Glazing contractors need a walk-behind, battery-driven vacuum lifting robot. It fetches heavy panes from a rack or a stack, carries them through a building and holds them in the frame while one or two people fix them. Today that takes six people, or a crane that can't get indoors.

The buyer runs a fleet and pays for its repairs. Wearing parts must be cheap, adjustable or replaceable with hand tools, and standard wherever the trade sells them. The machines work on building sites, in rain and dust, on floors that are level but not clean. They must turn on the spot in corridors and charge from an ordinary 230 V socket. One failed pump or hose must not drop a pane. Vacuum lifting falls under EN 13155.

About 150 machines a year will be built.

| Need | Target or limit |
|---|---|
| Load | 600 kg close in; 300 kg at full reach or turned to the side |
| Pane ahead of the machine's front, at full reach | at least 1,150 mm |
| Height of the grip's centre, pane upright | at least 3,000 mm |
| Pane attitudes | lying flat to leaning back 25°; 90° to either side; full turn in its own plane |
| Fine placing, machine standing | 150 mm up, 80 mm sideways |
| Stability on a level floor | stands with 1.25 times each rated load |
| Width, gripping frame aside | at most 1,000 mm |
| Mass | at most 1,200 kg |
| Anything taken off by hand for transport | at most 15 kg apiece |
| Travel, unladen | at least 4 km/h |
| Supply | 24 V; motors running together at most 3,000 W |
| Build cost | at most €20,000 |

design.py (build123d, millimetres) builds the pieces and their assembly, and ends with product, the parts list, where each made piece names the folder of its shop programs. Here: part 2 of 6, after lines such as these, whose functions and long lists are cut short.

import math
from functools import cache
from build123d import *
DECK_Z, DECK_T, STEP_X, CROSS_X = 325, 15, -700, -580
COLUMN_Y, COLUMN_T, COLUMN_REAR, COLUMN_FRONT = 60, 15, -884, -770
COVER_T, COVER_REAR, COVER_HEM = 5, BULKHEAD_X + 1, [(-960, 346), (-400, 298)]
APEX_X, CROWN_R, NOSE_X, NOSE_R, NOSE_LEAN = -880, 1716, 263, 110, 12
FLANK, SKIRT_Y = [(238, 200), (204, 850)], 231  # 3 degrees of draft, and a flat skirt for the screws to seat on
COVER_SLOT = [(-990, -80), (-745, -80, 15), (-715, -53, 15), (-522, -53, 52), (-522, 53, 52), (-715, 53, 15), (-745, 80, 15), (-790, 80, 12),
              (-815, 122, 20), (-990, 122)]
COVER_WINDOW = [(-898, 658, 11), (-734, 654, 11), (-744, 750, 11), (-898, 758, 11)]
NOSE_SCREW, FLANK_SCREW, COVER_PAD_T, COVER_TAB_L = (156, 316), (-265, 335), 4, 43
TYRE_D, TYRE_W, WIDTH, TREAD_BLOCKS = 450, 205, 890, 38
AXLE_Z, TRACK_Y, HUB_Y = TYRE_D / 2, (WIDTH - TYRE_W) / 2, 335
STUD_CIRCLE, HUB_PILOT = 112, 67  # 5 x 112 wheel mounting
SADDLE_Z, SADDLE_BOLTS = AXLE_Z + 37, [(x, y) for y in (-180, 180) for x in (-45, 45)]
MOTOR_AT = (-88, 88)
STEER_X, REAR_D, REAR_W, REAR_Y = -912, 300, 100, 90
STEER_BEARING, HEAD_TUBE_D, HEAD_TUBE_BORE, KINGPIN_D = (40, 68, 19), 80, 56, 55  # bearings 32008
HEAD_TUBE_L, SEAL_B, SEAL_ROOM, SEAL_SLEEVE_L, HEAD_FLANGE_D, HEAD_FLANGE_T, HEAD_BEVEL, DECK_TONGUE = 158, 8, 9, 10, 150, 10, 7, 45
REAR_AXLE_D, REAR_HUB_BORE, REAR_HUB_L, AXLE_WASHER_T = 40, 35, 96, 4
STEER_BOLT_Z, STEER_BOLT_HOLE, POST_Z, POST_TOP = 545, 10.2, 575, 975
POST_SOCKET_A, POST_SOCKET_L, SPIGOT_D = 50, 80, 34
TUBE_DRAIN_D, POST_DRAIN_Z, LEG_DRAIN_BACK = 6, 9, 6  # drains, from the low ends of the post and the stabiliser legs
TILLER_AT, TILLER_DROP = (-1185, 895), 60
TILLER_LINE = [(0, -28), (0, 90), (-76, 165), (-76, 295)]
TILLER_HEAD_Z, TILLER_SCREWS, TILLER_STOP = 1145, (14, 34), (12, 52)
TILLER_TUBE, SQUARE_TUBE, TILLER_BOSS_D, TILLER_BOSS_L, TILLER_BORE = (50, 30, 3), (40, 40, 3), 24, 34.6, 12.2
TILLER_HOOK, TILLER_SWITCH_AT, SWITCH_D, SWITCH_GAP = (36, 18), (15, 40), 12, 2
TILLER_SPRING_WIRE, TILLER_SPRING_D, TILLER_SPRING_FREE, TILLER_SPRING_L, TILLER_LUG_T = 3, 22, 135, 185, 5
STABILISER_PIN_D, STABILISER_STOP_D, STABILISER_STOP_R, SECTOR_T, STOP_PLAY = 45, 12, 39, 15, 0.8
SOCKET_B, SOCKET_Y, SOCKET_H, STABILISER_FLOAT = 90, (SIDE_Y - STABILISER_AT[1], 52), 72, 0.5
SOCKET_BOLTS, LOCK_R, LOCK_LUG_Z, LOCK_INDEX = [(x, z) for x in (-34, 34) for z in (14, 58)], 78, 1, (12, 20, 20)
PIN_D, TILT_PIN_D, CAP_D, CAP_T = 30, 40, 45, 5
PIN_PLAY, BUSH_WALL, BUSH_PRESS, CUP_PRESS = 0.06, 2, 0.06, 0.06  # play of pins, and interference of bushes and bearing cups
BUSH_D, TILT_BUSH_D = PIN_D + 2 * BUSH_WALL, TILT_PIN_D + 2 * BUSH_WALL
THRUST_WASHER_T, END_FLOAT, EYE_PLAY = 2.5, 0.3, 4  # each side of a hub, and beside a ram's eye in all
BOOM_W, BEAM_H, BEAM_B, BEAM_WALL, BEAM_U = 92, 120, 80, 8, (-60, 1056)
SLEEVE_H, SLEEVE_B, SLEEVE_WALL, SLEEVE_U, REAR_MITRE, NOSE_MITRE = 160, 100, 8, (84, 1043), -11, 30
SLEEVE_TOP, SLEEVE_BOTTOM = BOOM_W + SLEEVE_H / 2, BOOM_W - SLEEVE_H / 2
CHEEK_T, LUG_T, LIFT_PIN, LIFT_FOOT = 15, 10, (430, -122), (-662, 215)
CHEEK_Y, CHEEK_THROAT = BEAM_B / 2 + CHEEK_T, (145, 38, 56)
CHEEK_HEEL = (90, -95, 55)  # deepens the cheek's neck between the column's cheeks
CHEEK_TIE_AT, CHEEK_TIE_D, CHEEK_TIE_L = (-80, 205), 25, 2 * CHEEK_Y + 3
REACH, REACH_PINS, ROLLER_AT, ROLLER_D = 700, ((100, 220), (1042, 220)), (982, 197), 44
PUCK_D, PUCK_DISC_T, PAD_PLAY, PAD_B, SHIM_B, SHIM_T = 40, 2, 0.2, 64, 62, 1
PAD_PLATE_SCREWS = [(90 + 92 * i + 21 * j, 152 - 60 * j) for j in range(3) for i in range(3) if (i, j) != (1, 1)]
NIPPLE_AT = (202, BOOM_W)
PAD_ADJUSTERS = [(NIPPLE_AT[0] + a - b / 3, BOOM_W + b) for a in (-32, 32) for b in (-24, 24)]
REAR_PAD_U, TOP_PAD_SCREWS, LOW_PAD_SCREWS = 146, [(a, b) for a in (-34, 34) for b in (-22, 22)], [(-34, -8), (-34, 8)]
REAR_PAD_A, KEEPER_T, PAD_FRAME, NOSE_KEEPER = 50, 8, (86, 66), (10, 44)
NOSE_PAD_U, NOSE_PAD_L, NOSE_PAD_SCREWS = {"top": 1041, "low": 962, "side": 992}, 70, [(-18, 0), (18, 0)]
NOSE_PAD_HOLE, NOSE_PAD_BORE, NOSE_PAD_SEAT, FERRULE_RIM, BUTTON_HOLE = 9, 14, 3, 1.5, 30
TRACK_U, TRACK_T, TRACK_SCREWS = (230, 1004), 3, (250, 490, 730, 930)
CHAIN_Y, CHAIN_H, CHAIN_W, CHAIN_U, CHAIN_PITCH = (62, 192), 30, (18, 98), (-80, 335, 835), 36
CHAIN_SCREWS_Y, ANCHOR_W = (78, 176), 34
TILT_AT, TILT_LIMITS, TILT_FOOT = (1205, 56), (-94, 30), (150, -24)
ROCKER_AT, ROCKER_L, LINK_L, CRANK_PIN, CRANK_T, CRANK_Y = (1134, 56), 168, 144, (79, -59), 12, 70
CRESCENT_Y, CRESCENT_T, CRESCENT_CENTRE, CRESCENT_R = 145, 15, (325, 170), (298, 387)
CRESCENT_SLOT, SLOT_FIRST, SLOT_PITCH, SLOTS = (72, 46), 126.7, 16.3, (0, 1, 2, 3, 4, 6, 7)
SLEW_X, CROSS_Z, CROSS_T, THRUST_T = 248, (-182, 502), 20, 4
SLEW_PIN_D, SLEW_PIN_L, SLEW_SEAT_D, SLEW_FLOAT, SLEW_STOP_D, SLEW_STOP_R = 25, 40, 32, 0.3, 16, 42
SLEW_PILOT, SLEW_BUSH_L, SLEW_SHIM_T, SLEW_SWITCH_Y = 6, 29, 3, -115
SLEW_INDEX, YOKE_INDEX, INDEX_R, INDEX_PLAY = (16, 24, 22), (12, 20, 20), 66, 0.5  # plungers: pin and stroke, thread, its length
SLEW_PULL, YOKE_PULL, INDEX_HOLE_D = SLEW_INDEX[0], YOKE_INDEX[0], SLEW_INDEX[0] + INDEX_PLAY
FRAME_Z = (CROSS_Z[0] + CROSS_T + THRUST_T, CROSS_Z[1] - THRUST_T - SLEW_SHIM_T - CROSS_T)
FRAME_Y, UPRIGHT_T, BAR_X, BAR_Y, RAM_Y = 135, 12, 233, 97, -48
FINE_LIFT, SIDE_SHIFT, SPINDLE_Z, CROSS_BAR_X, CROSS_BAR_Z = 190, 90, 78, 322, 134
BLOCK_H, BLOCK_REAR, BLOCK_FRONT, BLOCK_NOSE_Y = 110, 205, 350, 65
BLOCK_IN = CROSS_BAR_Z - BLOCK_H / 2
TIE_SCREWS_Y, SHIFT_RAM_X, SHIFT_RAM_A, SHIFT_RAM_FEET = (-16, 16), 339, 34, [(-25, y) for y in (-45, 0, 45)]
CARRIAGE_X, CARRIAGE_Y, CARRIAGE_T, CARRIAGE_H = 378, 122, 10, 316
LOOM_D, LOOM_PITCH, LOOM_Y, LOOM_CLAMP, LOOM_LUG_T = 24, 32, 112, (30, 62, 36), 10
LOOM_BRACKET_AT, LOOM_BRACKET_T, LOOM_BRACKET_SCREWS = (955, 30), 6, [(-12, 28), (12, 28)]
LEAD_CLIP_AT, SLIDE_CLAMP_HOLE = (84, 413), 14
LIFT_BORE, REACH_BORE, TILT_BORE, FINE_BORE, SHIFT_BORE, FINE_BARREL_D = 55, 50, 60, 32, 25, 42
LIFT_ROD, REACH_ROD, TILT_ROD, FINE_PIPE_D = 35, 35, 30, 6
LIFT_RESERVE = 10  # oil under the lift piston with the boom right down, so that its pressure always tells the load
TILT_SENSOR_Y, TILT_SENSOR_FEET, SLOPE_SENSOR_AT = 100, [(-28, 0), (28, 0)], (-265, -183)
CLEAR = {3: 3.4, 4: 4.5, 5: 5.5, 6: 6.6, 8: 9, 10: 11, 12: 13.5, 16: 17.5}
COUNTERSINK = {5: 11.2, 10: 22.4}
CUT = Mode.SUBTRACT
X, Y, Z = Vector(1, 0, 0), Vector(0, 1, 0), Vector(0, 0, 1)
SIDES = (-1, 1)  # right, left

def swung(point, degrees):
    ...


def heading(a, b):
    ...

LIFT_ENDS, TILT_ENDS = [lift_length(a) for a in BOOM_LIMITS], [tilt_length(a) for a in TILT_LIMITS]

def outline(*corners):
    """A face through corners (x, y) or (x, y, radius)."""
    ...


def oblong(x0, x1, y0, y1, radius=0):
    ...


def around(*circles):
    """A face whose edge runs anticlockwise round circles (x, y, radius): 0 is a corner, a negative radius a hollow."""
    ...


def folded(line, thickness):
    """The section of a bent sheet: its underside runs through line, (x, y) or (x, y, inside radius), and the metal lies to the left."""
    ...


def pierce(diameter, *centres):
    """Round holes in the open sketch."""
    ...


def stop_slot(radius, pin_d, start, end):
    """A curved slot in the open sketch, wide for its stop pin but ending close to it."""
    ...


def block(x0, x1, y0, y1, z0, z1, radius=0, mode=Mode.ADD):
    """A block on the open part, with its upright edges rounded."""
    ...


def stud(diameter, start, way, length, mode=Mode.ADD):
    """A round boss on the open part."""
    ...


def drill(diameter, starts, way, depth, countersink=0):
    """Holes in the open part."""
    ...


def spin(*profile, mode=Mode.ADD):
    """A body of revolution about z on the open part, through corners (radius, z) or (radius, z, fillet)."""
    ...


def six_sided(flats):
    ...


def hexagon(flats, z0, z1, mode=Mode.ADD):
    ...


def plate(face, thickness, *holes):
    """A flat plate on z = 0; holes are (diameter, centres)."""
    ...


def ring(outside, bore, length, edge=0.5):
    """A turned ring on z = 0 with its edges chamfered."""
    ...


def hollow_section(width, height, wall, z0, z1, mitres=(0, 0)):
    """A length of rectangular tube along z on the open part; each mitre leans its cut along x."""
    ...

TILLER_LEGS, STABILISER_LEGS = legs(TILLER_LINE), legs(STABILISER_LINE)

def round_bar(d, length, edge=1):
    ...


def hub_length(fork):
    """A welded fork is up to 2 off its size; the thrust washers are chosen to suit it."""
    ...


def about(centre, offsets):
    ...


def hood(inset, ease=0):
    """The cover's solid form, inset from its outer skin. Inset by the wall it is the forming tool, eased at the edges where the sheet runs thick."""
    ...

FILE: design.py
def nose_screw_plane(side):
    """On the cover's nose, z along its normal and x downward."""
    y, z = NOSE_SCREW
    radius = NOSE_X - APEX_X - (z - COVER_HEM[1][1]) * math.tan(math.radians(NOSE_LEAN))
    turn = side * math.degrees(math.asin(y / radius))
    return Plane(Vector(APEX_X, 0, z) + swung((radius, 0), turn), x_dir=-Z.rotate(Axis.Y, -NOSE_LEAN).rotate(Axis.Z, turn),
                 z_dir=X.rotate(Axis.Y, -NOSE_LEAN).rotate(Axis.Z, turn))


def make_cover():
    # An even wall of 5, and radii of 8 at least
    (rear, high), (knee, hem) = COVER_HEM
    with BuildPart() as part:
        add(hood(0))
        add(hood(COVER_T), mode=CUT)
        block(COVER_REAR, 300, -SKIRT_Y, SKIRT_Y, hem, 900, mode=Mode.INTERSECT)
        extrude(Plane.XZ * outline((rear, high), (rear, hem - 9), (knee + 105, hem - 9)), 300, both=True, mode=CUT)
        extrude(Pos(0, 0, 690) * outline(*COVER_SLOT), 120, mode=CUT)
        extrude(Plane.XZ.offset(110) * outline(*COVER_WINDOW), 120, mode=CUT)
        drill(CLEAR[6], [(FLANK_SCREW[0], -300, FLANK_SCREW[1])], Y, 600)
        for side in SIDES:
            seat = nose_screw_plane(side)
            drill(CLEAR[6], [seat.origin + seat.z_dir * 3], -seat.z_dir, 10)
    return part.part


# ---------------------------------------------------------------- Drive axle and wheels, bought

def make_axle_case():
    """y along the axle; the motor lies behind and above it."""
    # Gear case, axle tubes and saddles
    motor = Vector(MOTOR_AT[0], 0, MOTOR_AT[1])
    with BuildPart() as part:
        extrude(Plane.XZ.offset(62) * around((0, 0, 92), (*MOTOR_AT, 62)), 74)
        extrude(Plane.XZ.offset(92) * around((0, 0, 100), (*MOTOR_AT, 70)), 14)
        stud(96, (0, -150, 0), Y, 120)
        stud(60, (0, -250, 0), Y, 500)
        for side in SIDES:
            stud(90, (0, side * 240, 0), side * Y, 76)
            block(-58, 58, side * 180 - 22, side * 180 + 22, SADDLE_Z - AXLE_Z - 10, SADDLE_Z - AXLE_Z, 4)
            drill(30.1, [(0, side * 316, 0)], -side * Y, 120)
        drill(CLEAR[10], [(x, y, 0) for x, y in SADDLE_BOLTS], Z, 50)
        drill(20, [motor - Y * 62], -Y, 20)
    return part.part


def make_axle_motor():
    with BuildPart() as part:
        spin((0, -20), (10, -20), (10, 0), (64, 0), (64, 14), (60, 14), (60, 150), (62, 150), (62, 170), (0, 170))
        for x in (-18, 18):
            stud(10, (x, 50, 135), Y, 22)
    return part.part


def make_axle_brake():
    with BuildPart() as part:
        spin((0, 0), (43, 0), (43, 30), (30, 38), (0, 38))
    return part.part


def stud_circle():
    return [tuple(swung((STUD_CIRCLE / 2, 0), 90 + 72 * k))[:2] for k in range(5)]


def make_half_shaft():
    """z runs outward from the wheel's seat."""
    with BuildPart() as part:
        spin((0, -135), (15, -135), (15, -18.8), (40, -18.8), (40, -12), (70, -12), (70, 0), (HUB_PILOT / 2 - 0.1, 0), (HUB_PILOT / 2 - 0.1, 10),
             (22, 14), (0, 14))
        hexagon(32, 14, 28)
        stud(20, (0, 0, 28), Z, 6)
        for p in stud_circle():
            stud(12, p, Z, 24)
    return part.part


def make_front_rim():
    seat = HUB_Y - TRACK_Y
    with BuildPart() as part:
        half = [(116, 86), (116, 82), (108, 80), (102, 76), (102, 50), (88, 40), (86, 12)]
        inner = [(83, 14), (85, 42), (99, 52), (99, 78), (106, 84)]
        spin(*half, *[(r, -z) for r, z in half[::-1]], *[(r, -z) for r, z in inner[::-1]], (83, seat), (HUB_PILOT / 2, seat),
             (HUB_PILOT / 2, seat + 4), (76, seat + 4), *inner)
        drill(CLEAR[12], [(*p, seat) for p in stud_circle()], Z, 4)
    return part.part


def make_front_tyre():
    radius, half = TYRE_D / 2, TYRE_W / 2
    wall = [(102, 60), (102, 76), (108, 80), (116, 82), (120, 88), (160, half + 1.5, 120), (212, 96, 8), (radius, 52, 150)]
    lining = [(120, 72), (160, 92, 60), (200, 76, 25)]
    mirrored = lambda run: [(c[0], -c[1], *c[2:]) for c in run[::-1]]
    with BuildPart() as groove:  # turf pattern: six ribs, cut across by zigzag grooves
        zigzag = [(9 * (-1) ** k, 32 * k - 96 + 8 * ((k == 6) - (k == 0))) for k in range(7)]
        extrude(Plane.YZ.offset(190) * outline(*[(y - 4, z) for y, z in zigzag], *[(y + 4, z) for y, z in zigzag[::-1]]), 40)
        extrude(Plane.XZ * outline((180, -110), (198, -110), (215, -64), (215, 64), (198, 110), (180, 110)), 20, both=True, mode=CUT)
    with BuildPart() as part:
        spin(*wall, *mirrored(wall), *mirrored(lining)[::-1], *lining[::-1])
        for z in (-64, -32, 0, 32, 64):
            spin((213, z - 3), (230, z - 3), (230, z + 3), (213, z + 3), mode=CUT)
        with PolarLocations(0, TREAD_BLOCKS):
            add(groove.part, mode=CUT)
    return part.part


def make_rear_tyre():
    radius, half = REAR_D / 2, REAR_W / 2
    with BuildPart() as part:
        spin((70, -38), (82, -42), (110, -half - 1, 60), (radius, -40, 22), (radius, 40, 22), (110, half + 1, 60), (82, 42), (70, 38))
        for z in (-21, -7, 7, 21):
            spin((radius - 5, z - 1.5), (radius + 1, z - 1.5), (radius + 1, z + 1.5), (radius - 5, z + 1.5), mode=CUT)
        with Locations((0, 0, -half + 8), (0, 0, half - 8)):
            with PolarLocations(radius - 4, 36):
                Box(18, 4, 22, mode=CUT)
    return part.part


def make_rear_rim():
    half = [(REAR_HUB_BORE / 2, REAR_HUB_L / 2), (38, REAR_HUB_L / 2), (40, 12), (54, 12), (64, 36), (80, 44), (82, 42), (70, 38)]
    with BuildPart() as part:
        spin(*half, *[(r, -z) for r, z in half[::-1]])
    return part.part


# ---------------------------------------------------------------- Steering and tiller

KINGPIN_Z, HEAD_TUBE_Z = REAR_D / 2 - 36, DECK_Z - HEAD_FLANGE_T
STEER_BEARING_Z = (HEAD_TUBE_Z + SEAL_ROOM, HEAD_TUBE_Z + HEAD_TUBE_L - SEAL_ROOM)
KINGPIN_SEAT, KINGPIN_NUT = STEER_BEARING_Z[0] - KINGPIN_Z, STEER_BEARING_Z[1] + SEAL_SLEEVE_L - KINGPIN_Z


def make_kingpin():
    # Runs up through the head tube into the steering post's socket
    top, end = KINGPIN_NUT, STEER_BOLT_Z + 25 - KINGPIN_Z
    r, seat, spigot = KINGPIN_D / 2, STEER_BEARING[0] / 2, (SPIGOT_D - PIN_PLAY) / 2
    with BuildPart() as part:  # seats for the bearings, M40 x 1.5 for the lock nut
        spin((0, 0), (r - 1, 0), (r, 1), (r, KINGPIN_SEAT - 1), (r - 1, KINGPIN_SEAT), (seat, KINGPIN_SEAT), (seat, top + 14), (spigot, top + 17), (spigot, end - 1),
             (spigot - 1, end), (0, end))
        drill(REAR_AXLE_D, [(0, -30, REAR_D / 2 - KINGPIN_Z)], Y, 60)
        drill(STEER_BOLT_HOLE, [(0, -30, STEER_BOLT_Z - KINGPIN_Z)], Y, 60)
    return part.part


def make_seal_sleeve():
    # Between the upper cone and the lock nut; the seal runs on it
    return ring(KINGPIN_D, STEER_BEARING[0] + 0.1, SEAL_SLEEVE_L)


REAR_HUB_END = REAR_HUB_L / 2 + 0.2


def make_rear_axle():
    inner, outer, seat = REAR_Y - REAR_HUB_END, REAR_Y + REAR_HUB_END, (REAR_HUB_BORE - PIN_PLAY) / 2
    half = [(REAR_AXLE_D / 2, inner), (seat, inner), (seat, outer), (10, outer), (10, outer + 29), (8.5, outer + 30.5), (0, outer + 30.5)]
    with BuildPart() as part:  # M20 x 1.5 at both ends
        spin(*half, *[(r, -z) for r, z in half[::-1]])
    return part.part


def make_post_socket():
    # Bored to fit the kingpin's spigot, and welded under the post
    with BuildPart() as part:
        block(-POST_SOCKET_A / 2, POST_SOCKET_A / 2, -POST_SOCKET_A / 2, POST_SOCKET_A / 2, 0, POST_SOCKET_L)
        drill(SPIGOT_D, [(0, 0, 0)], Z, POST_SOCKET_L)
        drill(STEER_BOLT_HOLE, [(0, -POST_SOCKET_A / 2, STEER_BOLT_Z - POST_Z + POST_SOCKET_L)], Y, POST_SOCKET_A)
    return part.part


def make_steering_post():
    # Rain leaves by a hole in its rear wall, just over the socket's weld
    with BuildPart() as part:
        hollow_section(*SQUARE_TUBE, 0, POST_TOP - POST_Z)
        drill(TUBE_DRAIN_D, [(-SQUARE_TUBE[0] / 2, 0, POST_DRAIN_Z)], X, SQUARE_TUBE[2])
    return part.part


# Two stops, and the pin that the return spring hooks on
TILLER_SPRING_PIN = TILLER_SPRING_L - (TILLER_SPRING_WIRE + TILLER_STOP[0]) / 2 - 0.1
TILLER_STOPS = [Vector(*TILLER_AT) + offset for offset in (Vector(31, 62), swung((-31, 28), TILLER_DROP), Vector(*TILLER_HOOK) + X * TILLER_SPRING_PIN)]


def make_steering_arm():
    x, z = TILLER_AT
    edge = outline((STEER_X + 12, 865, 5), (STEER_X + 12, POST_TOP - 8, 5), (x + 12, POST_TOP + 2, 10), (x - 58, z - 5, 15), (x - 45, z - 38, 15))
    return plate(edge, 8, (TILLER_BORE, [TILLER_AT]), (TILLER_STOP[0] + 0.1, [(p.X, p.Y) for p in TILLER_STOPS]),
                 (SWITCH_D, about(TILLER_AT, [TILLER_SWITCH_AT])))


def make_tiller_stop():
    with BuildPart() as part:
        stud(TILLER_STOP[0], (0, 0, 0), Z, TILLER_STOP[1])
    return part.part


def tiller_tube(k):
    with BuildPart() as part:
        hollow_section(*TILLER_TUBE, 0, TILLER_LEGS[k][2], TILLER_LEGS[k][3])
        if k == 0:
            drill(TILLER_BOSS_D, [(0, -15, -TILLER_LINE[0][1])], Y, 30)
        if k == 2:
            drill(CLEAR[6], [(25, 0, TILLER_HEAD_Z + h - TILLER_AT[1] - TILLER_LINE[2][1]) for h in TILLER_SCREWS], -X, 4)
    return part.part


def make_tiller_foot():
    return tiller_tube(0)


def make_tiller_crank():
    return tiller_tube(1)


def make_tiller_neck():
    return tiller_tube(2)


def make_neck_plate():
    # Welded inside the neck, to give the head's screws their thread
    return plate(oblong(-8, 8, TILLER_SCREWS[0] - 10, TILLER_SCREWS[1] + 10, 2), 8, (6, [(0, h) for h in TILLER_SCREWS]))


def make_tiller_boss():
    return ring(TILLER_BOSS_D, TILLER_BORE, TILLER_BOSS_L)


def make_tiller_lug():
    # The return spring hooks in here
    x, face = TILLER_HOOK[0], TILLER_TUBE[0] / 2
    return plate(outline((face, -7.5), (x + 7, -7.5, 3), (x + 7, 7.5, 3), (face, 7.5)), TILLER_LUG_T, (6, [(x - 1, 0)]))


def make_tiller_spring():
    with BuildPart() as part:
        add(ring(TILLER_SPRING_D, TILLER_SPRING_D - 2 * TILLER_SPRING_WIRE, TILLER_SPRING_L, 0))
        drill(TILLER_STOP[0] + 0.2, [(0, -TILLER_SPRING_D, TILLER_SPRING_PIN)], Y, 2 * TILLER_SPRING_D)
    return part.part


@cache
def tiller_head_form():
    rows = [(0, 32, 30, 10), (40, 40, 46, 18), (100, 44, 54, 22), (150, 44, 50, 22), (220, 44, 52, 22), (246, 34, 44, 20)]
    with BuildPart() as part:
        loft([Pos(0, 0, z) * oblong(-a, a, -b, b, r) for z, a, b, r in rows])
        extrude(Plane.YZ * outline((-60, 22), (60, 22), (130, 92, 8), (45, 135), (-45, 135), (-130, 92, 8)), 24, both=True)
    return part.part


def make_tiller_head():
    with BuildPart() as part:
        add(tiller_head_form())
        block(-25, 25.1, -15.1, 15.1, 0, TILLER_AT[1] + TILLER_LINE[-1][1] - TILLER_HEAD_Z, 5, CUT)
        block(-12, 12, -9, 9, 0, 120, 4, CUT)
        drill(CLEAR[6], [(-20, 0, h) for h in TILLER_SCREWS], -X, 30)
        drill(12, [(-30, 0, h) for h in TILLER_SCREWS], -X, 20)
        extrude(Plane.YZ.offset(42) * (oblong(-27, 27, 128, 218, 6) - oblong(-25.5, 25.5, 129.5, 216.5, 4.5)), 10, mode=CUT)  # the seam of its front cover
        for side in SIDES:  # a display in each wing
            extrude(Plane.YZ.offset(22) * Pos(side * 88, 84) * Rot(0, 0, side * 45) * (oblong(-19, 19, -12, 12, 3) - oblong(-13, 13, -6, 6, 1)), 4, mode=CUT)
    return part.part


def make_tiller_grip():
    with BuildPart() as part:
        with BuildLine(Plane.YZ) as loop:
            FilletPolyline((38, 26), (175, 48), (222, 135), (165, 192), (86, 188), radius=42)
        with BuildSketch(Plane(loop.line @ 0, z_dir=loop.line % 0)):
            Circle(15)
        sweep()
        add(tiller_head_form(), mode=CUT)
    return part.part.solids().sort_by(SortBy.VOLUME)[-1]


def make_throttle():
    with BuildPart() as part:
        stud(58, (0, 54, 194), Y, 30)
        fillet(part.edges().filter_by(GeomType.CIRCLE), 6)
        stud(30, (0, 45, 194), Y, 10)
        block(-14, 14, 70, 118, 211, 221, 8)
        add(tiller_head_form(), mode=CUT)
    return part.part


def make_belly_button():
    with BuildPart() as part:
        block(-30, 30, -41, 41, 0, 14, 18)
        fillet(part.edges().group_by(Axis.Z)[-1], 8)
    return part.part


# ---------------------------------------------------------------- Stabilisers

def make_stabiliser_root():
    with BuildPart() as part:
        hollow_section(*SQUARE_TUBE, 0, STABILISER_LEGS[0][2], STABILISER_LEGS[0][3])
    return part.part


def make_stabiliser_leg():
    # Water leaves by a hole in its underside, next to the end plate
    _, way, length, mitres = STABILISER_LEGS[1]
    with BuildPart() as part:
        hollow_section(*SQUARE_TUBE, 0, length, (mitres[0], way))
        drill(TUBE_DRAIN_D, [(-SQUARE_TUBE[0] / 2, 0, length - LEG_DRAIN_BACK)], X, SQUARE_TUBE[2])
    return part.part


def make_stabiliser_sector():
    """The stop pin runs in its slot, and the plunger drops into a hole at each end of the swing"""
    with BuildPart() as part:
        with BuildSketch():
            add(around((0, 0, 35), *[(*tuple(swung((LOCK_R, 0), turn))[:2], 17) for turn in (0, 45, 90)]))
            pierce(LOCK_INDEX[0] + INDEX_PLAY, (LOCK_R, 0), (0, LOCK_R))
            pierce(STABILISER_PIN_D, (0, 0))
            stop_slot(STABILISER_STOP_R, STABILISER_STOP_D, 0, 90)
        extrude(amount=SECTOR_T)
    return part.part


def make_stabiliser_pin():
    # Turns in its socket; its foot is bevelled to be welded right through the sector
    r, length = (STABILISER_PIN_D - PIN_PLAY) / 2, SECTOR_T + SOCKET_H + STABILISER_FLOAT
    with BuildPart() as part:
        spin((0, 0), (r - 7, 0), (r, SECTOR_T - 3), (r, length - 1), (r - 1, length), (0, length))
        drill(10, [(0, 0, length)], -Z, 24)
    return part.part


def make_stabiliser_end():
    return plate(oblong(-25, 25, -27, 27, 12), 12, (12, [(0, 0)]))


def make_stabiliser_roller():
    with BuildPart() as part:
        spin((8.15, 0), (29, 0), (33, 4), (33, 44), (29, 48), (14, 48), (14, 39.4), (8.15, 39.4))
    return part.part


# ---------------------------------------------------------------- Pins and caps

def pin(length, diameter=PIN_D):
    """Ground, tapped M10 at both ends for its caps."""
    with BuildPart() as part:
        add(round_bar(diameter - PIN_PLAY, length))
        drill(10, [(0, 0, 0)], Z, 22)
        drill(10, [(0, 0, length)], -Z, 22)
    return part.part


PIN_L = {"pivot": 2 * (COLUMN_Y + COLUMN_T + 25), "foot": 2 * (COLUMN_Y + COLUMN_T), "long": 2 * CRANK_Y, "lift": 2 * CHEEK_Y, "middle": SLEEVE_B,
         "short": 52, "tilt": 2 * (CRESCENT_Y + CRESCENT_T), "bar": 2 * CARRIAGE_Y}


def make_pivot_pin():
    return pin(PIN_L["pivot"])


def make_foot_pin():
    return pin(PIN_L["foot"])


def make_lift_pin():
    return pin(PIN_L["lift"])


def make_long_pin():
    return pin(PIN_L["long"])


def make_middle_pin():
    return pin(PIN_L["middle"])


def make_short_pin():
    return pin(PIN_L["short"])


def make_tilt_pin():
    return pin(PIN_L["tilt"], TILT_PIN_D)


@cache
def make_pin_cap():
    return ring(CAP_D, CLEAR[10], CAP_T)


def make_tilt_cap():
    # Holds the stabilisers' pins too
    return ring(62, CLEAR[10], CAP_T)


# ---------------------------------------------------------------- Fixed boom

def make_beam():
    with BuildPart() as part:
        hollow_section(BEAM_H, BEAM_B, BEAM_WALL, *BEAM_U, (0, NOSE_MITRE))
        for side, pad in zip(SIDES, ("low", "top")):
            drill(6, [(side * BEAM_H / 2, y, NOSE_PAD_U[pad] + u) for u, y in NOSE_PAD_SCREWS], -side * X, BEAM_WALL)
        drill(BUTTON_HOLE, [(0, -BEAM_B / 2, NOSE_PAD_U["side"])], Y, BEAM_B)
    return part.part


BOOM_SENSOR_SCREWS = [(y, BOOM_W + w) for w, y in TILT_SENSOR_FEET]


def make_beam_end():
    return plate(oblong(-BEAM_B / 2, BEAM_B / 2, BOOM_W - BEAM_H / 2, BOOM_W + BEAM_H / 2), 6, (5, BOOM_SENSOR_SCREWS))


def make_boom_cheek():
    # The boom's whole moment crosses the neck, 135 deep. With 600 kg its throat bears 220 MPa, in compression, and is dressed smooth.
    u, w, radius = CHEEK_THROAT
    edge = around((0, -5, 62), CHEEK_HEEL, (*LIFT_PIN, 42), (240, -62, 45), (u, w, -radius), (72, 177, -8), (*REACH_PINS[0], 33), (-84, 200, 40), (-122, 185, 32))
    return plate(edge, CHEEK_T, (60, [(0, 0)]), (PIN_D, [LIFT_PIN, REACH_PINS[0]]), (CHEEK_TIE_D, [CHEEK_TIE_AT]))


def make_cheek_tie():
    with BuildPart() as part:
        stud(CHEEK_TIE_D, (0, 0, 0), Z, CHEEK_TIE_L)
    return part.part


PIVOT_HUB_L, NOSE_HUB_L, ROCKER_HUB_L = [hub_length(fork) for fork in (2 * COLUMN_Y, PIN_L["long"] - 2 * CRANK_T, SLEEVE_B - 2 * SLEEVE_WALL)]


def make_pivot_hub():
    return ring(60, BUSH_D, PIVOT_HUB_L, 1)


def make_ear_boss():
    return ring(50, PIN_D, PIN_L["long"] / 2 - CHEEK_Y, 1)


def make_chain_anchor():
    low, high, tip = ANCHOR_W - 16, ANCHOR_W + 18, CHAIN_Y[1] + 6
    return plate(outline((CHEEK_Y, low), (tip, low, 5), (tip, high, 5), (CHEEK_Y, high)), 6, (6, [(y, ANCHOR_W) for y in CHAIN_SCREWS_Y]))


THICK_PAD_T = (SLEEVE_H - BEAM_H) / 2 - SLEEVE_WALL - SHIM_T - PAD_PLAY
THIN_PAD_T = (SLEEVE_B - BEAM_B) / 2 - SLEEVE_WALL - PAD_PLAY

def make_nose_pad():
    # The sleeve slides, greased, on these and on the rear pads
    with BuildPart() as part:
        block(-NOSE_PAD_L / 2, NOSE_PAD_L / 2, -PAD_B / 2, PAD_B / 2, 0, THICK_PAD_T, 6)
        drill(NOSE_PAD_HOLE, [(*p, 0) for p in NOSE_PAD_SCREWS], Z, THICK_PAD_T)
        drill(NOSE_PAD_BORE, [(*p, NOSE_PAD_SEAT) for p in NOSE_PAD_SCREWS], Z, THICK_PAD_T)
    return part.part


def make_nose_shim():
    # Shims are chosen to suit the two tubes, and take up wear
    return plate(oblong(-NOSE_PAD_L / 2, NOSE_PAD_L / 2, -SHIM_B / 2, SHIM_B / 2, 6), SHIM_T, (CLEAR[6], NOSE_PAD_SCREWS))


def make_pad_ferrule():
    # The screw clamps this, not the plastic
    bore, r, rim = CLEAR[6] / 2, NOSE_PAD_HOLE / 2 - 0.1, NOSE_PAD_BORE / 2 - 0.5
    with BuildPart() as part:
        spin((bore, 0), (r, 0), (r, NOSE_PAD_SEAT), (rim, NOSE_PAD_SEAT), (rim, NOSE_PAD_SEAT + FERRULE_RIM), (bore, NOSE_PAD_SEAT + FERRULE_RIM))
    return part.part


def make_nose_side_pad():
    # Its spigot sits in the beam's wall, and the sleeve keeps it there; the head is faced to suit the tubes
    r, foot = BUTTON_HOLE / 2 - 0.1, 1 - BEAM_WALL
    with BuildPart() as part:
        spin((0, foot), (r - 0.5, foot), (r, foot + 0.5), (r, 0), (23, 0), (23, THIN_PAD_T - 0.5), (22.5, THIN_PAD_T), (0, THIN_PAD_T))
    return part.part


def make_nose_keeper():
    # Welded to the beam at each end of the upper nose pad, to take its drag
    return plate(oblong(-NOSE_KEEPER[0] / 2, NOSE_KEEPER[0] / 2, -NOSE_KEEPER[1] / 2, NOSE_KEEPER[1] / 2, 1), KEEPER_T)


def make_rear_pad():
    with BuildPart() as part:
        block(-REAR_PAD_A / 2, REAR_PAD_A / 2, -REAR_PAD_A / 2, REAR_PAD_A / 2, 0, THICK_PAD_T, 6)
    return part.part


def pad_frame_edge():
    return oblong(-PAD_FRAME[0] / 2, PAD_FRAME[0] / 2, -PAD_FRAME[1] / 2, PAD_FRAME[1] / 2, 3)


def make_pad_frame():
    # Screwed tight to the sleeve's wall, by four screws above and two below; the pad lies in its window
    a = REAR_PAD_A / 2 + PAD_PLAY
    return plate(pad_frame_edge() - oblong(-a, a, -a, a, 6), KEEPER_T, (8, TOP_PAD_SCREWS + LOW_PAD_SCREWS))


def make_rear_shim():
    return plate(pad_frame_edge(), SHIM_T, (CLEAR[8], TOP_PAD_SCREWS + LOW_PAD_SCREWS))


def make_side_puck():
    # Set against the beam by its grub screw
    return round_bar(PUCK_D - 0.3, THIN_PAD_T + SLEEVE_WALL - PUCK_DISC_T, 0.5)


def make_puck_disc():
    # Spreads the grub screw's force over the puck
    with BuildPart() as part:
        stud(PUCK_D - 0.6, (0, 0, 0), Z, PUCK_DISC_T)
    return part.part


# ---------------------------------------------------------------- Sliding boom

def make_sleeve():
    with BuildPart() as part:
        hollow_section(SLEEVE_H, SLEEVE_B, SLEEVE_WALL, *SLEEVE_U, (REAR_MITRE, NOSE_MITRE))
        drill(PUCK_D, [(w - BOOM_W, -SLEEVE_B / 2, u) for u, w in PAD_ADJUSTERS], Y, SLEEVE_B)
        drill(8, [(w - BOOM_W, -SLEEVE_B / 2, u) for u, w in PAD_PLATE_SCREWS], Y, SLEEVE_B)
        for side, screws in zip(SIDES, (LOW_PAD_SCREWS, TOP_PAD_SCREWS)):
            drill(CLEAR[8], [(side * SLEEVE_H / 2, y, REAR_PAD_U + u) for u, y in screws], -side * X, SLEEVE_WALL)
        drill(5, [(SLEEVE_H / 2, 0, u) for u in TRACK_SCREWS], -X, SLEEVE_WALL)
        drill(6, [(w - BOOM_W, -SLEEVE_B / 2, u) for u, w in about(LOOM_BRACKET_AT, LOOM_BRACKET_SCREWS)], Y, SLEEVE_WALL)
        drill(CLEAR[8], [(0, -SLEEVE_B / 2, NIPPLE_AT[0])], Y, SLEEVE_B)  # grease reaches the beam here
    return part.part


def make_pad_plate():
    edge = outline((116, 20, 5), (338, 20, 5), (290, 164, 5), (72, 164, 5))
    return plate(edge, 6, (CLEAR[8], PAD_PLATE_SCREWS), (6, [*PAD_ADJUSTERS, NIPPLE_AT]))


def make_grease_nipple():
    with BuildPart() as part:
        hexagon(7, 0, 3)
        stud(6, (0, 0, 0), -Z, 6)
        drill(2, [(0, 0, 3)], -Z, 9, 5)
    return part.part


NOSE_LOW, NOSE_HIGH = [(SLEEVE_U[1] + s * SLEEVE_H / 2 * math.tan(math.radians(NOSE_MITRE)), BOOM_W + s * SLEEVE_H / 2) for s in SIDES]
NOSE_BROW, NOSE_CHIN = (1238, 126), (1262, 66)


def make_nose_plate():
    edge = outline(NOSE_LOW, (1040, SLEEVE_BOTTOM, 20), (1065, 20, 20), (1140, 20, 20), (1170, 10, 20), (1262, 10, 40), NOSE_CHIN + (10,),
                   NOSE_BROW + (10,), NOSE_HIGH)
    return plate(edge, SLEEVE_WALL, (66, [TILT_AT]), (PIN_D, [ROCKER_AT]))


ROOF_WAY = heading(Vector(*NOSE_HIGH), Vector(*NOSE_BROW))
ROOF_LINE = [(6, 0), (152, 0, 5), tuple(Vector(152, 0) + swung((58, 0), ROOF_WAY - heading(Vector(*NOSE_BROW), Vector(*NOSE_CHIN))))[:2]]


def make_nose_roof():
    with BuildPart() as part:
        extrude(Plane.XZ * folded(ROOF_LINE, 4), SLEEVE_B / 2 - SLEEVE_WALL, both=True)
    return part.part


def make_nose_hub():
    return ring(66, TILT_BUSH_D, NOSE_HUB_L, 1)


def make_reach_lug():
    u, w = REACH_PINS[1]
    return plate(around((u - 28, SLEEVE_TOP, 0), (u + 36, SLEEVE_TOP, 0), (u, w, 28)), LUG_T, (PIN_D, [(u, w)]))


def make_tilt_lug():
    u, w = TILT_FOOT
    return plate(around((u + 55, SLEEVE_BOTTOM, 0), (u - 42, SLEEVE_BOTTOM, 0), (u, w, 28)), LUG_T, (PIN_D, [(u, w)]))


def make_roller_track():
    return plate(oblong(*TRACK_U, -40, 40, 4), TRACK_T, (CLEAR[5], [(u, 0) for u in TRACK_SCREWS]))


def make_ram_roller():
    return ring(ROLLER_D, 20.3, 15.4, 1)


TRAY_W, TRAY_U, TRAY_Y = CHAIN_W[1] + CHAIN_H / 2 + 8, (345, 745), CHAIN_Y[1] + 8
TRAY_LINE = [(0, 0), (TRAY_Y - SLEEVE_B / 2, 0, 4), (TRAY_Y - SLEEVE_B / 2, 30)]
STRAP_LINE = [(0, 0), (TRAY_W - 6 - CHAIN_W[0] + CHAIN_H / 2 + 4.5, 0, 5), (TRAY_W - 6 - CHAIN_W[0] + CHAIN_H / 2 + 4.5, 140)]
SHELF_LINE = [(0, 0), (68, 0, 5), (68, TRAY_Y - SLEEVE_B / 2)]


def make_chain_tray():
    with BuildPart() as part:
        extrude(Plane.XZ * folded(TRAY_LINE, 3), (TRAY_U[1] - TRAY_U[0]) / 2, both=True)
    return part.part


def make_chain_strap():
    with BuildPart() as part:
        extrude(Plane.XZ * folded(STRAP_LINE, 4), 32, both=True)
    return part.part


def make_chain_shelf():
    with BuildPart() as part:
        extrude(Plane.XZ * folded(SHELF_LINE, 4), 25, both=True)
        drill(CLEAR[6], [(SHELF_LINE[1][0], 0, y - SLEEVE_B / 2) for y in CHAIN_SCREWS_Y], -X, 4)
    return part.part


BRACKET_LINE = [(0, 42), (0, 0, LOOM_BRACKET_T), (LOOM_Y + LOOM_CLAMP[1] / 2 - SLEEVE_B / 2, 0)]


def make_loom_bracket():
    """x runs outward from the sleeve's wall. It is screwed on once the chain is in"""
    with BuildPart() as part:
        extrude(Plane.XZ * folded(BRACKET_LINE, LOOM_BRACKET_T), 22, both=True)
        drill(CLEAR[6], [(0, *p) for p in LOOM_BRACKET_SCREWS], X, LOOM_BRACKET_T)
        drill(6, [(LOOM_Y - SLEEVE_B / 2, 0, 0)], Z, LOOM_BRACKET_T)
    return part.part


def make_loom_lug():
    """Its square end is welded to the left crescent; a third lies under the chain's strap."""
    x, root, tip = LOOM_CLAMP[0] / 2, CRESCENT_Y - LOOM_Y, -LOOM_CLAMP[1] / 2
    return plate(outline((-x, tip, 5), (x, tip, 5), (x, root), (-x, root)), LOOM_LUG_T, (6, [(0, 0)]))


def make_loom_clamp():
    """The looms run along x."""
    x, y, height = LOOM_CLAMP[0] / 2, LOOM_CLAMP[1] / 2, LOOM_CLAMP[2]
    with BuildPart() as part:
        block(-x, x, -y, y, 0, height, 4)
        drill(LOOM_D, [(-x, side * LOOM_PITCH / 2, height / 2) for side in SIDES], X, 2 * x)
        drill(CLEAR[6], [(0, 0, 0)], Z, height)
    return part.part


def make_lead_clip():
    with BuildPart() as part:
        block(-6, 6, -6, 6, 0, 2, 2)
        block(-6, 6, 5, 16, 0, 10)
        drill(CLEAR[5], [(0, 0, 0)], Z, 2)
        drill(5, [(-6, 11, 5)], X, 12)
    return part.part


def chain(path, ends):
    """A run of energy chain along path, in the boom's side plane: two side bands and a pair of cross bars for each link."""
    count = round(path.length / CHAIN_PITCH)
    first = Plane(path @ 0, x_dir=Y, z_dir=path % 0)
    with BuildPart() as part:
        for y in (CHAIN_Y[0], CHAIN_Y[1] - 5):
            sweep(first * oblong(y, y + 5, -CHAIN_H / 2, CHAIN_H / 2), path)
        bars = []
        for k in range(count):
            link = Plane(path @ ((k + 0.5) / count), x_dir=Y, z_dir=path % ((k + 0.5) / count))
            reach = 11 if (path % (k / count)).dot(path % ((k + 1) / count)) > 0.99 else 7
            bars += [link * Solid.make_box(CHAIN_Y[1] - CHAIN_Y[0] - 4, 3, 2 * reach, Plane((CHAIN_Y[0] + 2, h, -reach)))
                     for h in (1.2 - CHAIN_H / 2, CHAIN_H / 2 - 4.2)]
        add(bars)
        for x0, x1, z0, z1 in ends:
            block(x0, x1, *CHAIN_Y, z0, z1)
    return part.part


def make_chain_fixed_run():
    rear, low, high, face = CHAIN_U[0], ANCHOR_W - 16, CHAIN_W[1], CHAIN_U[0] + CHAIN_H / 2
    path = Wire([Edge.make_line((rear, 0, low), (rear, 0, high - 40)), Edge.make_tangent_arc((rear, 0, high - 40), Z, (rear + 40, 0, high)),
                 Edge.make_line((rear + 40, 0, high), (CHAIN_U[2] - 0.5, 0, high))])
    with BuildPart() as part:
        add(chain(path, [(face - 4.5, face, low, ANCHOR_W + 16)]))
        drill(CLEAR[6], [(face, y, ANCHOR_W) for y in CHAIN_SCREWS_Y], -X, 5)
        drill(13, [(face - 4.5, y, ANCHOR_W) for y in CHAIN_SCREWS_Y], -X, 30)
    return part.part


CHAIN_FOOT_U = CHAIN_U[1] + 35


def make_chain_moving_run():
    (low, high), (_, rear, front) = CHAIN_W, CHAIN_U
    floor = low - CHAIN_H / 2
    path = Wire([Edge.make_line((rear + 15, 0, low), (front, 0, low)), Edge.make_tangent_arc((front, 0, low), X, (front, 0, high))])
    with BuildPart() as part:
        add(chain(path, [(rear + 15, rear + 55, floor, floor + 6)]))
        drill(6, [(CHAIN_FOOT_U, y, floor) for y in CHAIN_SCREWS_Y], Z, 7)
    return part.part


# ---------------------------------------------------------------- Cylinders, bought; the pinned ones lie along z with their pins along y

PISTON, SHORT_EYE = 40, PIN_L["short"] - 2 * LUG_T - EYE_PLAY


def ram_barrel(outside, bore, rod, eye, start, room, stroke, end, gland):
    """On the open part: base eye (diameter, width), tube from start, oil room from room, gland (diameter, length) at end."""
    stud(eye[0], (0, -eye[1] / 2, 0), Y, eye[1])
    block(-eye[0] / 2 + 6, eye[0] / 2 - 6, -min(eye[1], outside - 24) / 2, min(eye[1], outside - 24) / 2, 0, start + 2)
    spin((0, start), (outside / 2 - 4, start), (outside / 2, start + 4), (outside / 2, end - gland[1]), (gland[0] / 2, end - gland[1] + 3),
         (gland[0] / 2, end - 4), (gland[0] / 2 - 4, end), (0, end))
    drill(PIN_D, [(0, -eye[1] / 2, 0)], Y, eye[1])
    drill(bore, [(0, 0, room)], Z, PISTON + stroke)
    drill(rod + 0.1, [(0, 0, room)], Z, end)


def ram_rod(rod, bore, length, eye):
    """From its pin at the origin down to the piston."""
    with BuildPart() as part:
        stud(rod, (0, 0, -length), Z, length - eye[0] / 2 - 1.5)
        stud(min(rod, eye[1] - 2), (0, 0, -length), Z, length - 20)
        stud(bore - 0.1, (0, 0, -length), Z, PISTON)
        stud(eye[0], (0, -eye[1] / 2, 0), Y, eye[1])
        drill(PIN_D, [(0, -eye[1] / 2, 0)], Y, eye[1])
    return part.part


def port(at, way):
    """A G1/4 port boss with its elbow and union nut, which points to the ram's base; on the open part."""
    seat = Plane(Vector(at) + way * 13, x_dir=Z, z_dir=way)
    stud(24, at, way, 13)
    extrude(seat * oblong(-8, 8, -8, 8, 2), 21)
    stud(12, seat.origin + way * 12, -Z, 12)
    extrude(Plane(seat.origin + way * 12 - Z * 12, z_dir=-Z) * six_sided(17), 14)


LIFT_VALVE_Z, LIFT_ROOM, LIFT_STROKE = 278, 45, LIFT_ENDS[1] - LIFT_ENDS[0] + LIFT_RESERVE


def make_lift_barrel():
    with BuildPart() as part:
        ram_barrel(65, LIFT_BORE, LIFT_ROD, (64, 2 * COLUMN_Y - EYE_PLAY), 32, LIFT_ROOM, LIFT_STROKE, 745, (74, 80))
        block(29, 64, -28, 28, LIFT_VALVE_Z - 38, LIFT_VALVE_Z + 38, 4)  # counterbalance valve
        drill(14, [(64, 0, LIFT_VALVE_Z + 18)], -X, 14)
        port((19, 25, 690), Vector(0.6, 0.8, 0))
    return part.part


def make_lift_rod():
    return ram_rod(LIFT_ROD, LIFT_BORE, LIFT_ENDS[0] - LIFT_ROOM - LIFT_RESERVE, (64, BEAM_B - EYE_PLAY))


REACH_SHUT, REACH_SENSOR_AT = REACH_PINS[1][0] - REACH_PINS[0][0], (34, 52)
ROLLER_ON_RAM = (ROLLER_AT[1] - REACH_PINS[0][1], ROLLER_AT[0] - REACH_PINS[0][0])


def make_reach_barrel():
    with BuildPart() as part:
        ram_barrel(60, REACH_BORE, REACH_ROD, (56, BEAM_B - EYE_PLAY), 30, 110, REACH, 912, (68, 72))
        for side in SIDES:
            block(-40, 40, *sorted((side * 26.8, side * 40)), 856, 920, mode=CUT)
        stud(30, (ROLLER_ON_RAM[0], -26.8, ROLLER_ON_RAM[1]), Y, 53.6)
        stud(20, (ROLLER_ON_RAM[0], -43, ROLLER_ON_RAM[1]), Y, 86)
        drill(REACH_ROD + 0.1, [(0, 0, 850)], Z, 70)
        for side in SIDES:
            drill(10, [(ROLLER_ON_RAM[0], side * 43, ROLLER_ON_RAM[1])], -side * Y, 22)
        block(26, 52, -14, 14, 75, 135, 3)  # holding valves
        block(31, 52, -20, 20, 75, 135, 3)
        stud(20, (26, 0, REACH_SENSOR_AT[1]), X, REACH_SENSOR_AT[0] - 26)  # the stroke transducer's boss
        spin((29, 270), (32, 270), (32, 284), (29, 284))  # pipe clip
        block(28, 40, -9, 9, 267, 287)
        block(-9, 9, 29, 39, 270, 284)
        stud(7, (-20, 36, 277), X, 40)
        port((27, 0, 835), X)
    return part.part


def make_reach_sensor():
    # The plug of the transducer that lies inside the ram
    with BuildPart() as part:
        hexagon(17, 0, 6)
        stud(12, (0, 0, 6), Z, 14)
    return part.part


def make_reach_rod():
    return ram_rod(REACH_ROD, REACH_BORE, REACH_SHUT - 110, (56, SHORT_EYE))


def make_tilt_barrel():
    with BuildPart() as part:
        ram_barrel(70, TILT_BORE, TILT_ROD, (54, SHORT_EYE), 62, 270, TILT_ENDS[1] - TILT_ENDS[0], 625, (76, 75))
        drill(50, [(0, 0, 75)], Z, 175)
        port((-32, 0, 575), -X)
        block(-16, 16, -52, -31, 400, 460, 3)  # holding valves
        spin((34, 244), (36, 244), (36, 256), (34, 256))  # pipe clip, with its screw
        block(-9, 9, 34, 39, 244, 256)
        stud(5, (-22, 36.5, 250), X, 44)
    return part.part


def make_tilt_rod():
    return ram_rod(TILT_ROD, TILT_BORE, TILT_ENDS[0] - 270, (52, 45))


FINE_RAM_L, FINE_PIPE_X = 2 * BLOCK_IN + BLOCK_H - 3, (FINE_BARREL_D + FINE_PIPE_D) / 2 - 0.5
FINE_PORTS, FINE_VALVE_BAR = [(0, 43, -52), (8, 43, -104)], 150


def make_fine_barrel():
    """Hangs from its cap at z = 0."""
    # Stroke 190 between the guide bars. Each side has a counterbalance valve, which the other side's pressure opens: the cap end's meters the load down,
    # and the rod side's holds it when the head is tilted past level
    with BuildPart() as part:
        stud(FINE_BARREL_D, (0, 0, 0), -Z, FINE_RAM_L)
        (_, face, inlet), (feed_x, _, feed), pipe, cap, gland = *FINE_PORTS, FINE_PIPE_X, -22, -28 - FINE_LIFT - 22
        block(-14, 14, 15, face, feed - 14, cap + 12, 3)
        extrude(Plane.YZ.offset(14) * Pos(30, cap - 6) * six_sided(19), 24)  # the cap end's cartridge
        extrude(Pos(0, 30, feed - 14) * six_sided(19), -24)  # the rod side's cartridge
        stud(10, (pipe + 5, 23, feed), -X, pipe - 7)
        stud(14, (pipe, -6, feed), Y, 37)
        stud(FINE_PIPE_D, (pipe, 0, feed), -Z, feed - gland + 8)  # a transfer pipe leads down through the lower block to the gland end
        drill(FINE_BORE, [(0, 0, -28)], -Z, FINE_LIFT + 22)
        drill(26, [(0, 0, gland)], -Z, 6)
        for start, way, length in (((0, face, inlet), -Y, 15), ((0, 30, inlet), Z, cap - inlet + 2), ((0, 31, cap), -Y, 21), ((0, 12, cap), -Z, 8),
                                   ((feed_x, face, feed), -Y, 22), ((feed_x, 23, feed), X, pipe - feed_x + 2),
                                   ((pipe, 25, feed), -Y, 27), ((pipe, 0, feed), -Z, feed - gland + 5), ((pipe, 0, gland - 3), -X, 12)):
            drill(3, [start], way, length)
        drill(20.1, [(0, 0, -28)], -Z, FINE_RAM_L)
        drill(12, [(0, 0, 0)], -Z, 24)
    return part.part


FINE_ROD_L = SPINDLE_Z + BLOCK_IN - 28 - FRAME_Z[0] - CROSS_T


def make_fine_rod():
    with BuildPart() as part:
        stud(20, (0, 0, 0), Z, FINE_ROD_L)
        stud(FINE_BORE - 0.1, (0, 0, FINE_ROD_L - 22), Z, 22)
        drill(10, [(0, 0, 0)], Z, 24)
    return part.part


SHIFT_RAM_Z = BLOCK_IN - SHIFT_RAM_A / 2
SHIFT_ROD_L = CARRIAGE_Y - CARRIAGE_T - SIDE_SHIFT / 2 + 54


def make_shift_barrel():
    # Stroke 90 under the upper block
    half = SHIFT_RAM_A / 2
    with BuildPart() as part:
        block(-half, half, -62, 64, -half, half)
        block(-half - 16, -half, -62, 64, half - 8, half)
        block(half, half + 1, -62, 64, half - 8, half)
        for side in SIDES:
            stud(12, (-half, side * 22, -5), -X, 6)
        drill(SHIFT_BORE, [(0, -54, 0)], Y, SIDE_SHIFT + 16)
        drill(16.1, [(0, -54, 0)], Y, 130)
        drill(CLEAR[6], [(*p, half) for p in SHIFT_RAM_FEET], -Z, 8)
    return part.part


def make_mid_switch():
    # Lies along the shift ram, and sees its piston at mid-stroke
    with BuildPart() as part:
        block(-4, 4, -15, 15, 0, 5, 1)
    return part.part


def make_shift_rod():
    with BuildPart() as part:
        stud(16, (0, 0, 0), Z, SHIFT_ROD_L)
        stud(SHIFT_BORE - 0.1, (0, 0, SHIFT_ROD_L - 16), Z, 16)
        drill(8, [(0, 0, 0)], Z, 18)
    return part.part


# ---------------------------------------------------------------- Tilt linkage and crescents

def dog_bone(length, radii, waist):
    """A link between two eyes, on the open sketch."""
    add(oblong(0, length, -waist / 2, waist / 2))
    for x, radius in zip((0, length), radii):
        with Locations((x, 0)):
            Circle(radius)


def make_rocker_plate():
    # Between the nose plates
    with BuildPart() as part:
        with BuildSketch() as sketch:
            dog_bone(ROCKER_L, (33, 27), 34)
            fillet([v for v in sketch.vertices() if abs(abs(v.Y) - 17) < 0.01], 15)
            pierce(46, (0, 0))
            pierce(BUSH_D, (ROCKER_L, 0))
        extrude(amount=12)
    return part.part


def make_rocker_hub():
    return ring(46, BUSH_D, ROCKER_HUB_L)


def make_link_plate():
    return plate(around((0, 0, 26), (LINK_L, 0, 26)), 12, (PIN_D, [(0, 0)]), (BUSH_D, [(LINK_L, 0)]))


def make_link_spacer():
    return ring(44, BUSH_D, 76)


def make_link_washer():
    return ring(44, 30.3, 7.5)


def make_crank_lever():
    # The link pushes here
    return plate(around((0, 0, 42), (*CRANK_PIN, 28)), CRANK_T, (TILT_PIN_D, [(0, 0)]), (PIN_D, [CRANK_PIN]))


def make_crescent_hub():
    return ring(66, TILT_PIN_D, CRESCENT_Y - PIN_L["long"] / 2, 1)


TAB_X = (203, 283)


def make_crescent():
    (x, z), (inner, outer) = CRESCENT_CENTRE, CRESCENT_R
    with BuildPart() as part:
        with BuildSketch() as sketch:
            with Locations((x, z)):
                Circle(outer)
                Circle(inner, mode=CUT)
            add(oblong(-100, 300, z - 400, z + 400), mode=Mode.INTERSECT)
            fillet(sketch.vertices().group_by(Axis.X)[-1], 38)
            with Locations((12, 6)):
                Circle(62)
            with Locations((x, z)):
                for k in SLOTS:
                    with PolarLocations((inner + outer) / 2, 1, SLOT_FIRST + k * SLOT_PITCH):
                        SlotOverall(*CRESCENT_SLOT, rotation=90, mode=CUT)
            for low in CROSS_Z:
                add(oblong(TAB_X[0] - 0.1, TAB_X[1] + 0.1, low - 0.1, low + CROSS_T + 0.1), mode=CUT)
            pierce(TILT_PIN_D, (0, 0))
            pierce(5, LEAD_CLIP_AT)
        extrude(amount=CRESCENT_T)
    return part.part


def cross_plate_edge(tail, waist):
    rear, front, tip = TAB_X[0] - SLEW_X, TAB_X[1] - SLEW_X, CRESCENT_Y + CRESCENT_T + 6
    half = [(front, tip, 3), (front, CRESCENT_Y), (front + 7, CRESCENT_Y), (front + 7, 90, 30), (64, 35, 30)]
    back = [tail, (rear - 7, waist, 30), (rear - 7, CRESCENT_Y), (rear, CRESCENT_Y), (rear, tip, 3)]
    flip = lambda run: [(c[0], -c[1], *c[2:]) for c in run[::-1]]
    return outline(*half, *flip(half), *flip(back), *back)


def make_lower_bridge():
    with BuildPart() as part:
        with BuildSketch():
            add(cross_plate_edge((-60, 35, 30), 90))
            pierce(SLEW_SEAT_D, (0, 0))
            stop_slot(SLEW_STOP_R, SLEW_STOP_D, -90, 90)
        extrude(amount=CROSS_T)
    return part.part


def make_upper_bridge():
    return plate(cross_plate_edge((-INDEX_R - 19, 22, 25), 65), CROSS_T, (SLEW_SEAT_D, [(0, 0)]), (SLEW_INDEX[1], [(-INDEX_R, 0)]),
                 (5, about((0, TILT_SENSOR_Y), TILT_SENSOR_FEET)), (SWITCH_D, [(0, SLEW_SWITCH_Y)]))


SLEW_FLANGE_T = THRUST_T - SLEW_FLOAT


def make_slew_bush():
    # Flanged, for thrust; the bore closes by the interference when it is pressed in
    bore, seat = SLEW_PIN_D / 2 + 0.06, SLEW_SEAT_D / 2 + 0.04
    with BuildPart() as part:
        spin((bore + 0.5, 0), (21, 0), (21, SLEW_FLANGE_T), (seat, SLEW_FLANGE_T), (seat, SLEW_BUSH_L - 0.5), (seat - 0.5, SLEW_BUSH_L),
             (bore + 0.5, SLEW_BUSH_L), (bore, SLEW_BUSH_L - 0.5), (bore, 0.5))
    return part.part


# ---------------------------------------------------------------- Guide frame, slides and spindle

UPRIGHT_X, SET_SCREW_X, LOOM_EDGE = (205, 255), 268, 5
GUIDE_BAR_L = FRAME_Z[1] + CROSS_T - FRAME_Z[0]


def frame_plate(top):
    rear, front, bar = UPRIGHT_X[0] - SLEW_X, SET_SCREW_X - SLEW_X, BAR_X - SLEW_X
    half = [(60, 22, 25), (front, 70, 20), (front, FRAME_Y, 5), (rear, FRAME_Y), (rear, 60, 20), (-INDEX_R - 20 if top else -60, 22, 25)]
    with BuildPart() as part:
        with BuildSketch():
            add(outline(*half, *[(c[0], -c[1], *c[2:]) for c in half[::-1]]))
            pierce(20, (0, 0))
            pierce(PIN_D, (bar, -BAR_Y), (bar, BAR_Y))
            if top:
                pierce(INDEX_HOLE_D, (0, INDEX_R), (-INDEX_R, 0), (0, -INDEX_R))
            else:
                pierce(SLEW_STOP_D, (SLEW_STOP_R, 0))
        extrude(amount=CROSS_T)
        if top:  # rounded along its whole rear edge, where the looms press
            fillet(part.edges().filter_by(Axis.Y).group_by(Axis.X)[0], LOOM_EDGE)
        drill(SLEW_PIN_D, [(0, 0, (CROSS_T - SLEW_PILOT) * top)], Z, SLEW_PILOT)  # the slew pin's shoulder is located here
        drill(10, [(front, s * BAR_Y, CROSS_T / 2) for s in SIDES], -X, front - bar)
        if not top:
            drill(CLEAR[10], [(bar, RAM_Y, 0)], Z, CROSS_T, COUNTERSINK[10])
    return part.part


def make_frame_top():
    return frame_plate(True)


def make_frame_foot():
    return frame_plate(False)


def make_frame_upright():
    # Its rear edges are rounded for the looms
    with BuildPart() as part:
        add(plate(oblong(*UPRIGHT_X, FRAME_Z[0] + CROSS_T, FRAME_Z[1]), UPRIGHT_T))
        fillet(part.edges().filter_by(Axis.Y).group_by(Axis.X)[0], LOOM_EDGE)
    return part.part


def make_guide_bar():
    with BuildPart() as part:
        add(round_bar(PIN_D - PIN_PLAY, GUIDE_BAR_L))
    return part.part


def make_cross_bar():
    return pin(PIN_L["bar"])


BLOCK_EDGE = [(BLOCK_REAR, 121, 6), (258, 121, 10), (290, BLOCK_NOSE_Y, 16), (BLOCK_FRONT, BLOCK_NOSE_Y, 6)]
BLOCK_EDGE += [(x, -y, r) for x, y, r in BLOCK_EDGE[::-1]]
TIE_SCREWS_Z, FINE_RAM_HOLE = (22, 62), FINE_BARREL_D + FINE_PIPE_D + 2
